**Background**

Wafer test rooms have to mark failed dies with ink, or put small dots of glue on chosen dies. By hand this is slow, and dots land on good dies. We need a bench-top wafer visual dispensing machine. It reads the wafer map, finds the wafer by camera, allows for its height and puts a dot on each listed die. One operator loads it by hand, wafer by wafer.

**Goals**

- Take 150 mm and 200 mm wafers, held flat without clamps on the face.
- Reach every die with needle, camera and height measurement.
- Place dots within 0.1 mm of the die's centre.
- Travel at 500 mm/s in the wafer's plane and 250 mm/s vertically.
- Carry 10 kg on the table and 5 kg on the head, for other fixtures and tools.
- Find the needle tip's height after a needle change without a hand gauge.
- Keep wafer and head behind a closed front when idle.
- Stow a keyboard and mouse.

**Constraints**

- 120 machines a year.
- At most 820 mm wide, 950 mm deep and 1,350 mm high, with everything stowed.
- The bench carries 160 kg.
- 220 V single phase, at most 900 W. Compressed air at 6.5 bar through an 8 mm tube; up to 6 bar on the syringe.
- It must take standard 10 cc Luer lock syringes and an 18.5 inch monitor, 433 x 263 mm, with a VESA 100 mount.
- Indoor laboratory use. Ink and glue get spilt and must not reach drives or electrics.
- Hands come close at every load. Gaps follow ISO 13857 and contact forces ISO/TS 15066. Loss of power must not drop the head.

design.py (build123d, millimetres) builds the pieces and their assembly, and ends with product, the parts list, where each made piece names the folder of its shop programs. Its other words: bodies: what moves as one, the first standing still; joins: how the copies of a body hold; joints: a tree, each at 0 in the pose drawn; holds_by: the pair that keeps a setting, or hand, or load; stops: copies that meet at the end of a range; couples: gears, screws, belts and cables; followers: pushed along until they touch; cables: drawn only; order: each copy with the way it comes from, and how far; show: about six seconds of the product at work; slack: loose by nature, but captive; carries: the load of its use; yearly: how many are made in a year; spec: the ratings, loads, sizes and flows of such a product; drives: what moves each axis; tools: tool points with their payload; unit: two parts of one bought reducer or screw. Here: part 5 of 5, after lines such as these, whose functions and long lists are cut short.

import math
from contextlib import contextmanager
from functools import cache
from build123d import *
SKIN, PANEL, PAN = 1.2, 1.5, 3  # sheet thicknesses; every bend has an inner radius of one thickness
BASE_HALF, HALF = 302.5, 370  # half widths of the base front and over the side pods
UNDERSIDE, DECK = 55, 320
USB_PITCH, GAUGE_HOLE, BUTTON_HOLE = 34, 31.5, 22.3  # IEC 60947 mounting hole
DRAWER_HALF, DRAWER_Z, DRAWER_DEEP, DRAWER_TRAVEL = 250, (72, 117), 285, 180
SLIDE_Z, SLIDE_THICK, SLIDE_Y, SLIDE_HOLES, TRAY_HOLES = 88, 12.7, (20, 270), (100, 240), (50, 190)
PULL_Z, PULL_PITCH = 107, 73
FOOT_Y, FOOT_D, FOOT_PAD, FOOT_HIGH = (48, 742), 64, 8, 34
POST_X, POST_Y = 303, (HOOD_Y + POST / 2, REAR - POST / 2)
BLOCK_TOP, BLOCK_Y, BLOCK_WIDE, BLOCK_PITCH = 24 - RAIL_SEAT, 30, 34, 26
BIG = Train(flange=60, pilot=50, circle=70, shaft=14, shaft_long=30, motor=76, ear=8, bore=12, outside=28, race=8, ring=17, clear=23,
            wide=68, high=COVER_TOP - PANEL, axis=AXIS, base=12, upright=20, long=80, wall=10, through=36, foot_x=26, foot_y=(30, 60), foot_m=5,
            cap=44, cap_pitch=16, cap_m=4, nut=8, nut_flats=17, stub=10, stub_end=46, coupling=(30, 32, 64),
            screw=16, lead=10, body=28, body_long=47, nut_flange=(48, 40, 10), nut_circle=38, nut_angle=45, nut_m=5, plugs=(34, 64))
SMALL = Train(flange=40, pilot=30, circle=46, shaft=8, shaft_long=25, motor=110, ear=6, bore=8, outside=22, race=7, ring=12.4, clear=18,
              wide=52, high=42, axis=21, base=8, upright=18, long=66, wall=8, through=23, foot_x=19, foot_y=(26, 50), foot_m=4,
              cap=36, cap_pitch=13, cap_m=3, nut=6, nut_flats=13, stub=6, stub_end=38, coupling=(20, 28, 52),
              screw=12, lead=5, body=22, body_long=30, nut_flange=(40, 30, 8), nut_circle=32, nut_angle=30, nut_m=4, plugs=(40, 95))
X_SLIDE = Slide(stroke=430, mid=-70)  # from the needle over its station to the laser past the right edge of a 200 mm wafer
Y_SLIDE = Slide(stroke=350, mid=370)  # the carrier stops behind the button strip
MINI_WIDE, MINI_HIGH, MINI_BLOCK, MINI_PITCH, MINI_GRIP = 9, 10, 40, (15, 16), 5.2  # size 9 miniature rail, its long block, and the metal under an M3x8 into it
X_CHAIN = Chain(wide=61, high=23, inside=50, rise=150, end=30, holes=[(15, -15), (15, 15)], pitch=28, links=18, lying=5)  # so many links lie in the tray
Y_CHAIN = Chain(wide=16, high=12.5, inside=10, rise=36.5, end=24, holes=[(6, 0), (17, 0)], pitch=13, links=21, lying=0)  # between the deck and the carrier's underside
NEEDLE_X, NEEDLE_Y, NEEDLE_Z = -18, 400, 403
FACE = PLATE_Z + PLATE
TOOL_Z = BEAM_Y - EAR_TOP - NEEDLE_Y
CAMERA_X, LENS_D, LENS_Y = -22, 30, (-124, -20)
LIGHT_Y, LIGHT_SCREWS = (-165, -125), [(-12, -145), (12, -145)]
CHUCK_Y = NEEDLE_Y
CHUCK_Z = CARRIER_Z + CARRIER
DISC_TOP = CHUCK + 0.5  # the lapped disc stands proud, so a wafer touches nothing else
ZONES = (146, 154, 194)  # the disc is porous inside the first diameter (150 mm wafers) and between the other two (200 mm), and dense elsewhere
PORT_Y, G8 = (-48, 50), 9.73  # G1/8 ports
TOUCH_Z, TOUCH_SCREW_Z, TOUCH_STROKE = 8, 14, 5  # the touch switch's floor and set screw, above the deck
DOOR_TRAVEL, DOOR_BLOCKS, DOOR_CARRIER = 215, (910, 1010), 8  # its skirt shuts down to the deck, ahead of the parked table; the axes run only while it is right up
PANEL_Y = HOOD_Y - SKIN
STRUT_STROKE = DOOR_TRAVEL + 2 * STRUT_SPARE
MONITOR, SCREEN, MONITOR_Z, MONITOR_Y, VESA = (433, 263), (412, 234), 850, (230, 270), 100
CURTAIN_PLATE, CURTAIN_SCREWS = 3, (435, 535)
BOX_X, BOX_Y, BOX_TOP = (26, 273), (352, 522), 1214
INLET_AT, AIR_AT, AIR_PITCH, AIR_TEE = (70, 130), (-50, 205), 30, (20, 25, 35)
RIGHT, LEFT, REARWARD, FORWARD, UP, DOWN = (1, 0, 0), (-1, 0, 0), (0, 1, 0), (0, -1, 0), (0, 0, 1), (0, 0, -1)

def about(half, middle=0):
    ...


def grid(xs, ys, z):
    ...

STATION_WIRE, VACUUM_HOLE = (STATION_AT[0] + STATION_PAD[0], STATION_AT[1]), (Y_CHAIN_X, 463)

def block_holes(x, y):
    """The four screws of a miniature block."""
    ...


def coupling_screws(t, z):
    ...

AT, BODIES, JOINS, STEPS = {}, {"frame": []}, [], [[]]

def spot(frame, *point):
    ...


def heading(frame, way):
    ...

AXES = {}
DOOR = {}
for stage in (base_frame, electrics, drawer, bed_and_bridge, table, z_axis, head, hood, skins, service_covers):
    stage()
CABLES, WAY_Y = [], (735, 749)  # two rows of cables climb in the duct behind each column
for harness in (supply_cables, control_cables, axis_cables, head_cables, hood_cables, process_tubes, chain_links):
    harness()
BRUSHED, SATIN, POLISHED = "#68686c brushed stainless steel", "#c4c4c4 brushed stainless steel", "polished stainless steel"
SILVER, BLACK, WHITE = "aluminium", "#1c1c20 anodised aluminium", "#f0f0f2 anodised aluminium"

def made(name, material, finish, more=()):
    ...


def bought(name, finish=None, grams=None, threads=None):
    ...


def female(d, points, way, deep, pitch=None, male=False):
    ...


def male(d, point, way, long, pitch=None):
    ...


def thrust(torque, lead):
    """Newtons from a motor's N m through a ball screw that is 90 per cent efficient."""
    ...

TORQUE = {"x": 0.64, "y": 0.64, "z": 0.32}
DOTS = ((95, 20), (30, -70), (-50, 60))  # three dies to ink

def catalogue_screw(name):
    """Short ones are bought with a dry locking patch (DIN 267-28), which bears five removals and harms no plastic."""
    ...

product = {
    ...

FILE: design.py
    "pieces": {
        **{name: made(name, *rest) for name, rest in {
            "Left sill": ("mild steel S235", "dark grey paint"),
            "Right sill": ("mild steel S235", "dark grey paint"),
            "Lower tie": ("mild steel S235", "dark grey paint"),
            "Leg": ("mild steel S235", "dark grey paint"),
            "Foot bush": ("mild steel S235", "dark grey paint", {"threads": female(12, [(0, 0, -PAN)], UP, 30 + PAN)}),
            "Top rail": ("mild steel S235", "dark grey paint"),
            "Upper tie": ("mild steel S235", "dark grey paint"),
            "Bed pad": ("mild steel S235", "dark grey paint"),
            "Outrigger": ("mild steel S235", "dark grey paint"),
            "Front post": ("mild steel S235", "light grey paint"),
            "Rear post": ("mild steel S235", "light grey paint"),
            "Header": ("mild steel S235", "light grey paint"),
            "Roof rail": ("mild steel S235", "light grey paint"),
            "Post plug": ("mild steel S235", "light grey paint"),
            "Floor pan": ("aluminium 5052-H32", "aluminium"),
            "Foot": ("stainless steel 304", POLISHED, {"threads": female(12, [(0, 0, FOOT_HIGH)], DOWN, 20)}),
            "Foot pad": ("rubber NR", "black rubber"),
            "Front shell": ("stainless steel 304", BRUSHED),
            "Control recess": ("stainless steel 304", BRUSHED),
            "Left pod": ("stainless steel 304", BRUSHED),
            "Right pod": ("stainless steel 304", BRUSHED),
            "Rear panel": ("stainless steel 304", BRUSHED),
            "Monitor strap": ("stainless steel 304", BRUSHED),
            "Cable tray": ("stainless steel 304", BRUSHED),
            "Cable arm": ("stainless steel 304", BRUSHED),
            "Lead comb": ("stainless steel 304", BRUSHED),
            "X cover": ("stainless steel 304", BRUSHED),
            "Roof": ("stainless steel 304", SATIN),
            "Roof box cover": ("stainless steel 304", SATIN),
            "Roof box chassis": ("stainless steel 304", SATIN),
            "Left side cover": ("stainless steel 304", BRUSHED, {"inside": "black paint"}),
            "Right side cover": ("stainless steel 304", BRUSHED, {"inside": "black paint"}),
            "Monitor panel": ("stainless steel 304", "#4c4238 brushed stainless steel"),
            "Left deck": ("stainless steel 304", BRUSHED),
            "Right deck": ("stainless steel 304", BRUSHED),
            "Rear wall": ("stainless steel 304", POLISHED),
            "Lintel trim": ("stainless steel 304", POLISHED),
            "Y cover": ("stainless steel 304", POLISHED),
            "Drawer": ("steel DC01", "black paint"),
            "Drawer fence": ("steel DC01", "black paint"),
            "Curtain plate": ("aluminium 5052-H32", BLACK),
            "Door frame": ("mild steel S235", "black paint"),
            "Handle plate": ("aluminium 5052-H32", BLACK),
            "Pane": ("PC", "#a09890 tinted clear"),
            "Handle": ("aluminium 6063-T6", BLACK),
            "Handle block": ("aluminium 6063-T6", BLACK),
            "Handle end": ("aluminium 5052-H32", "#c8203a anodised aluminium"),
            "Red end": ("aluminium 6061-T6", "#b4301a anodised aluminium"),
            "Spacer post": ("aluminium 6061-T6", BLACK),
            "Ear strip": ("aluminium 6061-T6", BLACK),
            "Handle leg": ("aluminium 6061-T6", BLACK),
            "Column": ("aluminium 6061-T6", BLACK),
            "Left door carrier": ("aluminium 6061-T6", BLACK),
            "Right door carrier": ("aluminium 6061-T6", BLACK),
            "Door stop": ("aluminium 6061-T6", BLACK),
            "Holder pad": ("aluminium 6061-T6", BLACK),
            "Z stop": ("aluminium 6061-T6", BLACK),
            "Bearing cap": ("aluminium 6061-T6", BLACK),
            "Z bearing cap": ("aluminium 6061-T6", BLACK),
            "Bed": ("aluminium 6061-T6", SILVER),
            "Beam": ("aluminium 6061-T6", SILVER),
            "Drive housing": ("aluminium 6061-T6", SILVER),
            "Z drive housing": ("aluminium 6061-T6", SILVER),
            "End block": ("aluminium 6061-T6", SILVER),
            "Z base": ("aluminium 6061-T6", SILVER),
            "Z nut block": ("aluminium 6061-T6", SILVER),
            "Lens clamp": ("aluminium 6061-T6", SILVER),
            "Laser bracket": ("aluminium 6061-T6", SILVER),
            "Syringe holder": ("aluminium 6061-T6", SILVER),
            "Carrier": ("aluminium 6061-T6", WHITE),
            "Chuck": ("aluminium 6061-T6", WHITE),
            "Needle station": ("aluminium 6061-T6", WHITE),
            "Saddle": ("aluminium 6061-T6", "#58585c anodised aluminium"),
            "Tool plate": ("aluminium 6061-T6", "#38305c anodised aluminium"),
            "Bearing spacer": ("stainless steel 303", "steel"),
            "Z bearing spacer": ("stainless steel 303", "steel"),
            "Interface board": ("FR4", "green plastic"),
        }.items()},
        **{name: catalogue_screw(name) for name in AT if name.startswith(("Cap screw", "Button screw"))},
        "Foot stem": bought("ROD M12x60"),
        "Foot locknut": bought("ISO4035 M12"),
        "Dowel": bought("ISO2338 6x16"),
        "Long dowel": bought("ISO2338 6x24"),
        "Handle dowel": bought("ISO2338 4x16"),
        "Diamond pin": bought("diamond dowel pin 6 x 16, hardened and ground, head g6, shank m6 over 8", "steel", 3),
        "Long diamond pin": bought("diamond dowel pin 6 x 24, hardened and ground, head g6, shank m6 over 9", "steel", 4),
        "Pane washer": bought("wide washer 5.3 x 15 x 1, ISO 7093", "stainless steel", 1.2),
        "Glazing tape": {**bought("double-sided acrylic foam tape 9 x 1", "black foam", 13), "material": "foam"},
        "Clinch nut": bought("CLINCH M4"),
        "Plug M8x8": bought("ISO4026 M8x8", "stainless steel"),
        "Levelling screw M5x20": bought("ISO4026 M5x20", "stainless steel"),
        "Set screw M5x20": bought("ISO4026 M5x20", "stainless steel"),
        "Disc spring stack": bought("six disc springs DIN 2093 B10 in series, 4.2 free, 190 N at the fitted 3", "blackened steel", 1.1),
        "Tube gland": bought("GLAND M12"),
        "Gland nut": bought("ISO4035 M12x1.5"),
        "Ring nut": bought("panel nut M22x1", "steel", 3, female(22, [(0, 0, 0)], UP, 3, 1)),
        "Board standoff": bought("STANDOFF M3x10"),
        "Earth stud": bought("STUD M4x12"),
        "Locknut M4": bought("ISO10511 M4"),
        "Locknut M3": bought("ISO10511 M3"),
        "Circlip": bought("DIN6799 8"),
        "Set screw M4x10": bought("ISO4026 M4x10", "stainless steel"),
        "Rivet nut M4": bought("knurled rivet nut M4, thin rim", "zinc steel", 1.2, female(4, [(0, 0, -3)], DOWN, 6)),
        "Rivet nut M3": bought("knurled rivet nut M3, thin rim", "zinc steel", 0.8, female(3, [(0, 0, -3)], DOWN, 5)),
        "Air tee": bought("push-in stem tee, 6 mm tube", "black plastic", 6),
        "Touch plunger": bought("needle touch switch 24 V, 10 mm face, 5 mm stroke, 1.5 N", "stainless steel", 9),
        "Earth terminals": bought("earth terminal blocks 2.5 mm2, with rail clip", "#a8c820 plastic", 45),
        "Deck elbow": bought("push-in bulkhead elbow M12x1.5 with O-ring, 6 mm tube", "chrome", 22, male(12, (0, 0, 0), DOWN, 10, 1.5)),
        "Roof grommet": bought("rubber grommet for a 22 mm hole", "black rubber", 2),
        "Toothed washer": bought("toothed lock washer DIN 6798 A 4.3", "zinc steel", 0.2),
        "Earth lug": bought("ring terminal M4, 1.5 mm2", "brass", 1),
        "Buffer": bought("urethane buffer 8 x 12 with M4 stud", "#d8b030 plastic", 2, male(4, (0, 0, 0), DOWN, 6)),
        "Thumbscrew": bought("knurled thumbscrew M4x10", "black plastic", 3, male(4, (0, 0, 0), DOWN, 10)),
        "Profile rail": bought(f"linear guide EGR15U, {Y_SLIDE.rail} long", "steel", 575),
        "X profile rail": bought(f"linear guide EGR15U, {X_SLIDE.rail} long", "steel", 675),
        "Rail block": bought("linear guide block EGH15SA, preloaded", "steel", 90, female(4, grid(about(BLOCK_PITCH / 2), [0], 24), DOWN, 6)),
        "Z rail": bought("miniature guide MGN9, 215 long", "steel", 80),
        "Door rail": bought("miniature guide MGN9, 355 long", "blackened steel", 135),
        "Mini block": bought("miniature guide block MGN9H", "steel", 26, female(3, [(*p, MINI_HIGH) for p in block_holes(0, 0)], DOWN, 3.2)),
        "Ball screw": bought("ground ball screw 1610 C5", "steel", 760, male(BIG.bore, (0, 0, BIG.nut_y - 1), UP, BIG.nut + 3, 1)),
        "X ball screw": bought("ground ball screw 1610 C5", "steel", 880, male(BIG.bore, (0, 0, BIG.nut_y - 1), UP, BIG.nut + 3, 1)),
        "Ball nut": bought("ground ball screw 1610 C5", "steel", 230),
        "Z ball screw": bought("ground ball screw 1205 C5", "steel", 150, male(SMALL.bore, (0, 0, SMALL.nut_y - 1), UP, SMALL.nut + 3, 1)),
        "Z ball nut": bought("ground ball screw 1205 C5", "steel", 110),
        "Thrust outer ring": bought("angular contact bearing 7001 P5, 12 x 28 x 8", "steel", 15),
        "Thrust inner ring": bought("angular contact bearing 7001 P5, 12 x 28 x 8", "steel", 7),
        "Z thrust outer ring": bought("angular contact bearing 708 P5, 8 x 22 x 7", "steel", 9),
        "Z thrust inner ring": bought("angular contact bearing 708 P5, 8 x 22 x 7", "steel", 4),
        "Floating outer ring": bought("BEARING 6000"),
        "Floating inner ring": bought("BEARING 6000"),
        "Shaft locknut": bought("precision locknut M12x1", "blackened steel", 9, female(BIG.bore, [(0, 0, 0)], UP, BIG.nut, 1)),
        "Z shaft locknut": bought("precision locknut M8x1", "blackened steel", 4, female(SMALL.bore, [(0, 0, 0)], UP, SMALL.nut, 1)),
        "Coupling": bought("clamping disc coupling 30 x 32, bores 10 and 14", "aluminium", 48, female(3, coupling_screws(BIG, -0.5), DOWN, 8)),
        "Z coupling": bought("clamping disc coupling 20 x 24, bores 6 and 8", "aluminium", 16, female(3, coupling_screws(SMALL, -0.5), DOWN, 6)),
        "Servo motor": bought("AC servo motor 220 V 200 W, 0.64 N m, 3000 rpm, 17 bit safety-rated encoder", "black paint", 620),
        "Motor rotor": bought("AC servo motor 220 V 200 W, 0.64 N m, 3000 rpm, 17 bit safety-rated encoder", "steel", 230),
        "Z servo motor": bought("AC servo motor 220 V 100 W, 0.32 N m, 3000 rpm, 17 bit safety-rated encoder, 24 V brake", "black paint", 540),
        "Z motor rotor": bought("AC servo motor 220 V 100 W, 0.32 N m, 3000 rpm, 17 bit safety-rated encoder, 24 V brake", "steel", 110),
        "Limit sensor": bought("reflective optical limit sensor 24 V 15 mA, range 0.5 to 10 mm", "black plastic", 3),
        **{name: bought(f"nylon energy chain 18 x 50 inside, radius 75, {X_CHAIN.links} links of {X_CHAIN.pitch}, with two end brackets and tie teeth", "black plastic", grams) for name, grams in (("X chain", 270), ("X chain end", 80))},  # with the links: lower run and bend, and upper run
        **{name: bought(f"nylon energy chain 10 x 10 inside, radius 18, {Y_CHAIN.links} links of {Y_CHAIN.pitch}, with two end brackets and tie teeth", "black plastic", 18) for name in ("Y chain", "Y chain end")},  # each with half the links
        "Wiring duct": bought("slotted PVC wiring duct 45 x 35 with lid, 200 long", "#8c8c90 plastic", 65),
        **{f"Curtain {half}": bought(f"safety light curtain {half}, type 4, L-shaped, 10 mm beam pitch, fixed blanking, 24 V 2 W", "black paint", 220, female(4, [(0, 0, z) for z in CURTAIN_SCREWS], REARWARD, 7)) for half in ("emitter", "receiver")},
        "Gas spring": bought(f"stop-and-stay gas spring 6/15, {STRUT_STROKE} stroke, 20 N, with a 15 N friction brake", "black paint", 88),
        "Gas spring rod": bought(f"stop-and-stay gas spring 6/15, {STRUT_STROKE} stroke, 20 N, with a 15 N friction brake", "chrome", 62),
        "Drawer slide": bought("ball slide 27 x 250, with a 10 N hold-in detent", "zinc steel", 110),
        "Drawer runner": bought("ball slide 27 x 250, with a 10 N hold-in detent", "zinc steel", 90, female(4, grid([-SLIDE_THICK], TRAY_HOLES, 0), RIGHT, 8.2)),
        "Pull plate": bought("folding pull 88 x 42", "#505054 stainless steel", 55, female(3, grid(about(PULL_PITCH / 2), [0], -7), FORWARD, 3.5)),
        "Pull bail": bought("folding pull 88 x 42", "#707074 stainless steel", 35),
        "Keyboard": bought("compact wireless keyboard", "black plastic", 380),
        "Mouse": bought("wireless mouse", "black plastic", 70),

        "Monitor": bought("18.5 inch monitor 24 V 20 W, VESA 100", "black plastic", 1700, female(4, [(x, 40, z) for x in about(VESA / 2) for z in about(VESA / 2)], FORWARD, 9)),
        "Screen": bought("18.5 inch monitor 24 V 20 W, VESA 100", "#f4f8f8 plastic", 500),
        "Door switch": bought("coded safety switch, two channels, 24 V, 25 mm range", "black plastic", 12),
        "Door magnet": bought("coded magnet for a safety switch, self-adhesive", "black plastic", 8),
        "Work light": bought("LED bar 24 V 6 W", "white plastic", 150),
        "Start switch": bought("22 mm push button, green lamp, 24 V", "chrome", 28, male(22, (0, 0, 0), DOWN, 24, 1)),
        "Reset switch": bought("22 mm push button, 24 V", "chrome", 28, male(22, (0, 0, 0), DOWN, 24, 1)),
        "Manual switch": bought("22 mm hold-to-run button, three contacts, 24 V", "chrome", 28, male(22, (0, 0, 0), DOWN, 24, 1)),
        "Selector switch": bought("22 mm selector switch, two channels, 24 V", "chrome", 28, male(22, (0, 0, 0), DOWN, 24, 1)),
        "Power switch": bought("22 mm push button, red lamp, 24 V", "chrome", 28, male(22, (0, 0, 0), DOWN, 24, 1)),
        "Start cap": bought("22 mm push button, green lamp, 24 V", "#30c888 plastic", 2),
        "Reset cap": bought("22 mm push button, 24 V", "stainless steel", 3),
        "Manual cap": bought("22 mm hold-to-run button, three contacts, 24 V", "stainless steel", 3),
        "Selector cap": bought("22 mm selector switch, two channels, 24 V", "stainless steel", 6),
        "Power cap": bought("22 mm push button, red lamp, 24 V", "#e02838 plastic", 2),
        "Stop switch": bought("22 mm emergency stop, two break contacts", "#b02028 plastic", 30, male(22, (0, 0, 0), DOWN, 24, 1)),
        "Stop collar": bought("22 mm emergency stop, two break contacts", "#d06020 plastic", 5),
        "Stop mushroom": bought("22 mm emergency stop, two break contacts", "#c01828 plastic", 15),
        "USB socket": bought("panel socket USB A", "black plastic", 12, female(3, grid([0], about(USB_PITCH / 2), -PANEL), DOWN, 8)),
        "Pressure switch": bought("digital pressure switch 0 to 1 MPa, 24 V 1 W", "#c8c8c0 plastic", 40),
        "Pressure display": bought("digital pressure switch 0 to 1 MPa, 24 V 1 W", "#202814 plastic", 2),
        "Panel clip": bought("spring clip for a 31 mm panel instrument", "black plastic", 5),
        "Beacon": bought("three-colour LED beacon with buzzer 24 V 2 W", "#d8d8d8 plastic", 60, male(22, (0, 0, 0), DOWN, 12, 1)),
        "Beacon dome": bought("three-colour LED beacon with buzzer 24 V 2 W", "clear", 35),
        "Dispense valve": bought("dispense solenoid valve 24 V 4 W with suck-back", "aluminium", 260, female(3, grid([0], (-14, 14), -22), RIGHT, 8)),
        "Valve knob": bought("dispense solenoid valve 24 V 4 W with suck-back", "black plastic", 3),
        "Dispense regulator": bought("precision air regulator 0 to 0.7 MPa, with gauge port", "aluminium", 200, female(3, [(0, 0, z) for z in (-15, 15)], LEFT, 8)),
        "Porous disc": bought("two-zone porous ceramic vacuum plate 224 x 5, porous to {} and from {} to {}, with dense barrier ring and rim, lapped flat and parallel to 0.005".format(*ZONES), "#6a6490 ceramic", 450),
        "Zone valve": bought("push-in hand valve G1/8, 6 mm tube", "white plastic", 22, male(G8, (0, 0, 0), LEFT, 6, 0.907)),
        "Vacuum tee": bought("push-in branch tee G1/8, 6 mm tube", "white plastic", 18, male(G8, (0, 0, 0), LEFT, 6, 0.907)),
        "Touch pad": bought("needle touch switch 24 V, 10 mm face, 5 mm stroke, 1.5 N", "stainless steel", 80),
        "Syringe": bought("syringe barrel 10 cc, amber, Luer lock", "#d8401c plastic", 9),
        "Piston": bought("syringe piston 10 cc", "white plastic", 1),
        "Air cap": bought("syringe air adapter 10 cc, bayonet", "#28a078 plastic", 6),
        "Luer extension": bought("Luer lock extension", "stainless steel", 7),
        "Needle": bought("dispensing needle 21 gauge, Luer lock", "stainless steel", 1),
        "Lens": bought("telecentric lens, C-mount", "black paint", 140, male(25.4, (0, 0, LENS_Y[1] - LENS_Y[0]), UP, 4, 0.794)),
        "Camera": bought("GigE camera 1.3 megapixel, 3 W over Ethernet, C-mount", "black paint", 70, female(25.4, [(0, 0, 0)], UP, 6, 0.794)),
        "Coaxial light": bought("coaxial LED light 24 V 3 W", "black paint", 110, female(4, [(*p, FACE - TOOL_Z) for p in LIGHT_SCREWS], UP, 8)),
        "Light knob": bought("coaxial LED light 24 V 3 W", "aluminium", 1),
        "Height sensor": bought("laser height sensor 24 V 2 W", "#77747c plastic", 70),
        "Sensor display": bought("laser height sensor 24 V 2 W", "#d81840 plastic", 1),
        "DIN rail": bought("DIN rail 35 x 7.5", "zinc steel", 90),
        "Terminals": bought("fused terminal blocks 2.5 mm2, 24 V, with rail clip", "#9098a0 plastic", 70),
        "Breaker": bought("circuit breaker 230 V, two poles, C10, with rail clip", "white plastic", 210),
        "Contactor": bought("contactor 230 V 12 A, 24 V coil, mirror contact, with rail clip", "#50545a plastic", 350),
        "Safety relay": bought("configurable safety relay 24 V, five two-channel inputs, delayed outputs, feedback loop, with rail clip", "#e0c020 plastic", 280),
        "Power supply": bought("power supply 230 V to 24 V 6.5 A, with rail clip", "aluminium", 600),
        "Servo drive": bought("servo drive 220 V 200 W, 1.6 A, 5.8 A peak, two-channel safe torque off, safety-rated torque and speed limits, 24 V control supply", "#1c3c78 plastic", 780),
        "Computer": bought("fanless industrial computer 24 V 45 W with motion card", "#34363a paint", 2000),
        "Mains filter": bought("mains filter 250 V 10 A", "zinc steel", 180),
        "Ejector": bought("vacuum ejector with solenoid valve and vacuum switch 24 V 1 W", "#d0d0d0 plastic", 130),
        "Fan": bought("fan 80 x 25, 24 V 2 W", "black plastic", 80),
        "Mains inlet": bought("mains inlet C14 250 V 10 A with switch and T6.3 A fuse", "black plastic", 35),
        "Air regulator": bought("air filter regulator, 8 mm inlet", "#b8bcc0 paint", 220, female(4, grid(about(AIR_PITCH / 2), [0], 0), UP, 9)),
    },
    "bodies": BODIES,
    "joins": JOINS,
    "joints": [
        *[{"name": name, "type": "slide", "on": a["on"], "moves": a["body"], "at": spot(a["frame"], 0, 0, 0), "axis": heading(a["frame"], REARWARD), **{key: a[key] for key in ("range", "after") if key in a}} for name, a in AXES.items()],
        *[{"name": f"{name} screw", "type": "hinge", "on": a["on"], "moves": f"{name} screw", "at": spot(a["frame"], 0, 0, 0), "axis": heading(a["frame"], REARWARD)} for name, a in AXES.items()],
        {"name": "door", "type": "slide", "on": "frame", "moves": "door", "at": [POST_X, PANEL_Y, DOOR_BLOCKS[0]], "axis": UP, "range": [-DOOR_TRAVEL, 0], "holds_by": DOOR["holds"]},
        {"name": "drawer", "type": "slide", "on": "frame", "moves": "drawer", "at": [0, 0, SLIDE_Z], "axis": FORWARD, "range": [0, DRAWER_TRAVEL],
         "holds_by": ["Drawer runner-1", "Drawer slide-1"]},  # the slides' detent holds it only when it is shut
        {"name": "touch", "type": "slide", "on": "frame", "moves": "plunger", "at": [*STATION_WIRE, DECK + TOUCH_Z], "axis": UP, "range": [-TOUCH_STROKE, 0]},
        {"name": "pull", "type": "hinge", "on": "drawer", "moves": "bail", "at": [0, -7, PULL_Z], "axis": LEFT, "range": [0, 90], "slack": True},
    ],
    "stops": [
        *[{"joint": name, "at": end, "between": pair} for name, a in AXES.items() for end, pair in zip(a["range"], a["stops"])],
        *[{"joint": "door", "at": end, "between": pair} for end, pair in zip((-DOOR_TRAVEL, 0), DOOR["stops"])],
        *[{"joint": "drawer", "at": end, "between": ["Drawer runner-1", "Drawer slide-1"]} for end in (0, DRAWER_TRAVEL)],
        *[{"joint": "touch", "at": end, "between": ["Touch plunger-1", "Touch pad-1"]} for end in (-TOUCH_STROKE, 0)],
    ],
    "followers": [{"joint": "touch", "between": ["Touch plunger-1", "Needle-1"], "toward": 1}],  # on the switch's own spring
    "couples": [{"follows": f"{name} screw", "drive": name, "ratio": -360 / a["lead"], "between": a["screw"], "unit": True} for name, a in AXES.items()],
    "drives": [{"joint": name, "by": a["motor"], "rated": thrust(TORQUE[name], a["lead"]), "peak": thrust(3 * TORQUE[name], a["lead"]), "speed": 3000 / 60 * a["lead"], "brake": name == "z"} for name, a in AXES.items()],
    "tools": [{"on": "Syringe holder-1", "at": [NEEDLE_X, NEEDLE_Y, NEEDLE_Z], "payload_kg": 5}, {"on": "Chuck-1", "at": [0, CHUCK_Y, CHUCK_Z + DISC_TOP], "payload_kg": 10}],
    "carries": [{"on": ["Chuck-1"], "newtons": 100}, {"on": ["Tool plate-1"], "newtons": 50}],
    # Rails: 220 V, 4.5 A at most: inlet with switch and T6.3 A fuse > filter > C10 breaker > 24 V supply, and > contactor > three drives (3 x 1 mm2).
    #   Earth: the inlet's pin > its own stud on the floor pan > DIN rail and earth terminals > one lead each to base frame, hood and carriage;
    #   drives, filter and supply through the third core and their feet; the skins through their screws and rivet nuts.
    #   24 V, 6.5 A, 5.3 A used: supply > fused terminals > computer 1.9 A, monitor 0.8, interface board 1.0, the three drives' control supply 0.75,
    #   work light 0.25, two fans 0.17, safety relay with light curtain, door switches and contactor coil 0.4.
    # Motors: X and Y (1.6 A, 4.8 A peak) and Z (1.1 A, 3.3 A peak) each on its own drive (5.8 A peak) by an orange 4 x 0.75 mm2 lead,
    #   whose fourth core earths the motor and its axis; each 17 bit encoder on that drive by a violet lead;
    #   step, direction, enable and alarm from the computer's motion card. Logic and encoders live on the 24 V, so no stop loses a position.
    #   Z's lower limit sensor goes straight to its drive's over-travel input, which the selector frees for the needle station.
    #   An X or Y limit makes the card drop that drive's enable. On lost enable, over-travel or the relay's stop a drive brakes at its peak torque,
    #   which is set apart from the torque limit for running.
    # Interface board, outputs: Z brake 0.3 A, dispense valve, ejector, coaxial light, beacon (three), start lamp.
    #   Inputs: two limits each of X and Y (to the card's hardware limit inputs), Z home, touch pad, the ejector's vacuum switch, the dispense pressure switch,
    #   start, manual, selector, safety relay's state.
    # Computer: monitor, camera (powered over Ethernet), height sensor (RS-485 and 24 V), USB socket, power button. Keyboard and mouse are wireless.
    # Guard: the table must run out under the door's plane, so the machine works with the door right up, and the light curtain guards the head:
    #   its upright leg spans the opening from 13 mm above the chuck to the lintel, and its level leg lies between table and head, with the needle's beam blanked.
    #   Below that only the table moves; its gaps take no fingertip (4 mm), and each drive's safety-rated torque limit holds a running axis to 140 N (ISO/TS 15066, hand).
    # Stop: both channels of stop button, light curtain and door switches (door not right up) > safety relay > each drive brakes, and after 50 ms both its
    #   torque-off channels open. The stop button also drops the contactor, whose mirror contact the relay checks before Reset re-arms it.
    #   The relay also feeds the brake and valve outputs, so Z is braked and the syringe vented. Computer and vacuum stay on.
    #   A wafer is loaded with all guards live and the axes' torque off. Only for teaching and the needle station, under a password, does the selector
    #   mute the curtain; through the relay and the torque-off leads it sets the drives' safety-rated 50 mm/s limit, and the relay then gives them torque only while Manual is held, so no job can run that way.
    # Air, 0.65 MPa: filter regulator > tee > ejector > chuck, and > dispense regulator > valve > coiled tube > syringe.
    #   The pressure switch on the front shows the dispense pressure, and stops the job outside the recipe's window.
    "cables": CABLES,
    "order": STEPS[0],
    "show": [
        {"move": {"z": 35, "drawer": 150}, "seconds": 0.4},
        {"move": {"y": -195, "x": 240}, "seconds": 0.7},  # the chuck comes forward for a wafer
        {"move": {"y": 0, "x": STATION_WIRE[0] - NEEDLE_X, "drawer": 0}, "seconds": 1.0},
        {"move": {"z": -58}, "seconds": 0.5},  # the needle finds its height on the touch pad
        {"move": {"z": 15}, "seconds": 0.35},
        {"move": {"x": 240}, "seconds": 0.9},  # the laser measures across the wafer
        *[move for x, y in DOTS for move in ({"move": {"x": x, "y": y}, "seconds": 0.35}, {"move": {"z": 0}, "seconds": 0.12}, {"move": {"z": 15}, "seconds": 0.12})],
        {"move": {"x": 0, "y": 135}, "seconds": 0.4},  # the table parks, and the door can be shut
        {"move": {"door": -DOOR_TRAVEL}, "seconds": 0.5},
        {"move": {"door": 0}, "seconds": 0.5},
        {"move": {"y": 0, "z": 0}, "seconds": 0.4},
    ],
    "spec": {
        "grams": 130000,
        "size": [2 * HALF, None, BOX_TOP],
        "volts": 220,
        "watts": 900,
        "flows": [{"of": "ink", "bar": 6, "in": [NEEDLE_X, NEEDLE_Y, NEEDLE_Z + 90], "out": [NEEDLE_X, NEEDLE_Y, NEEDLE_Z + 1], "bore": 0.5}],  # barrel to the needle's tip
        "mates": [["Monitor strap-1", "VESA 100"]],
    },
}
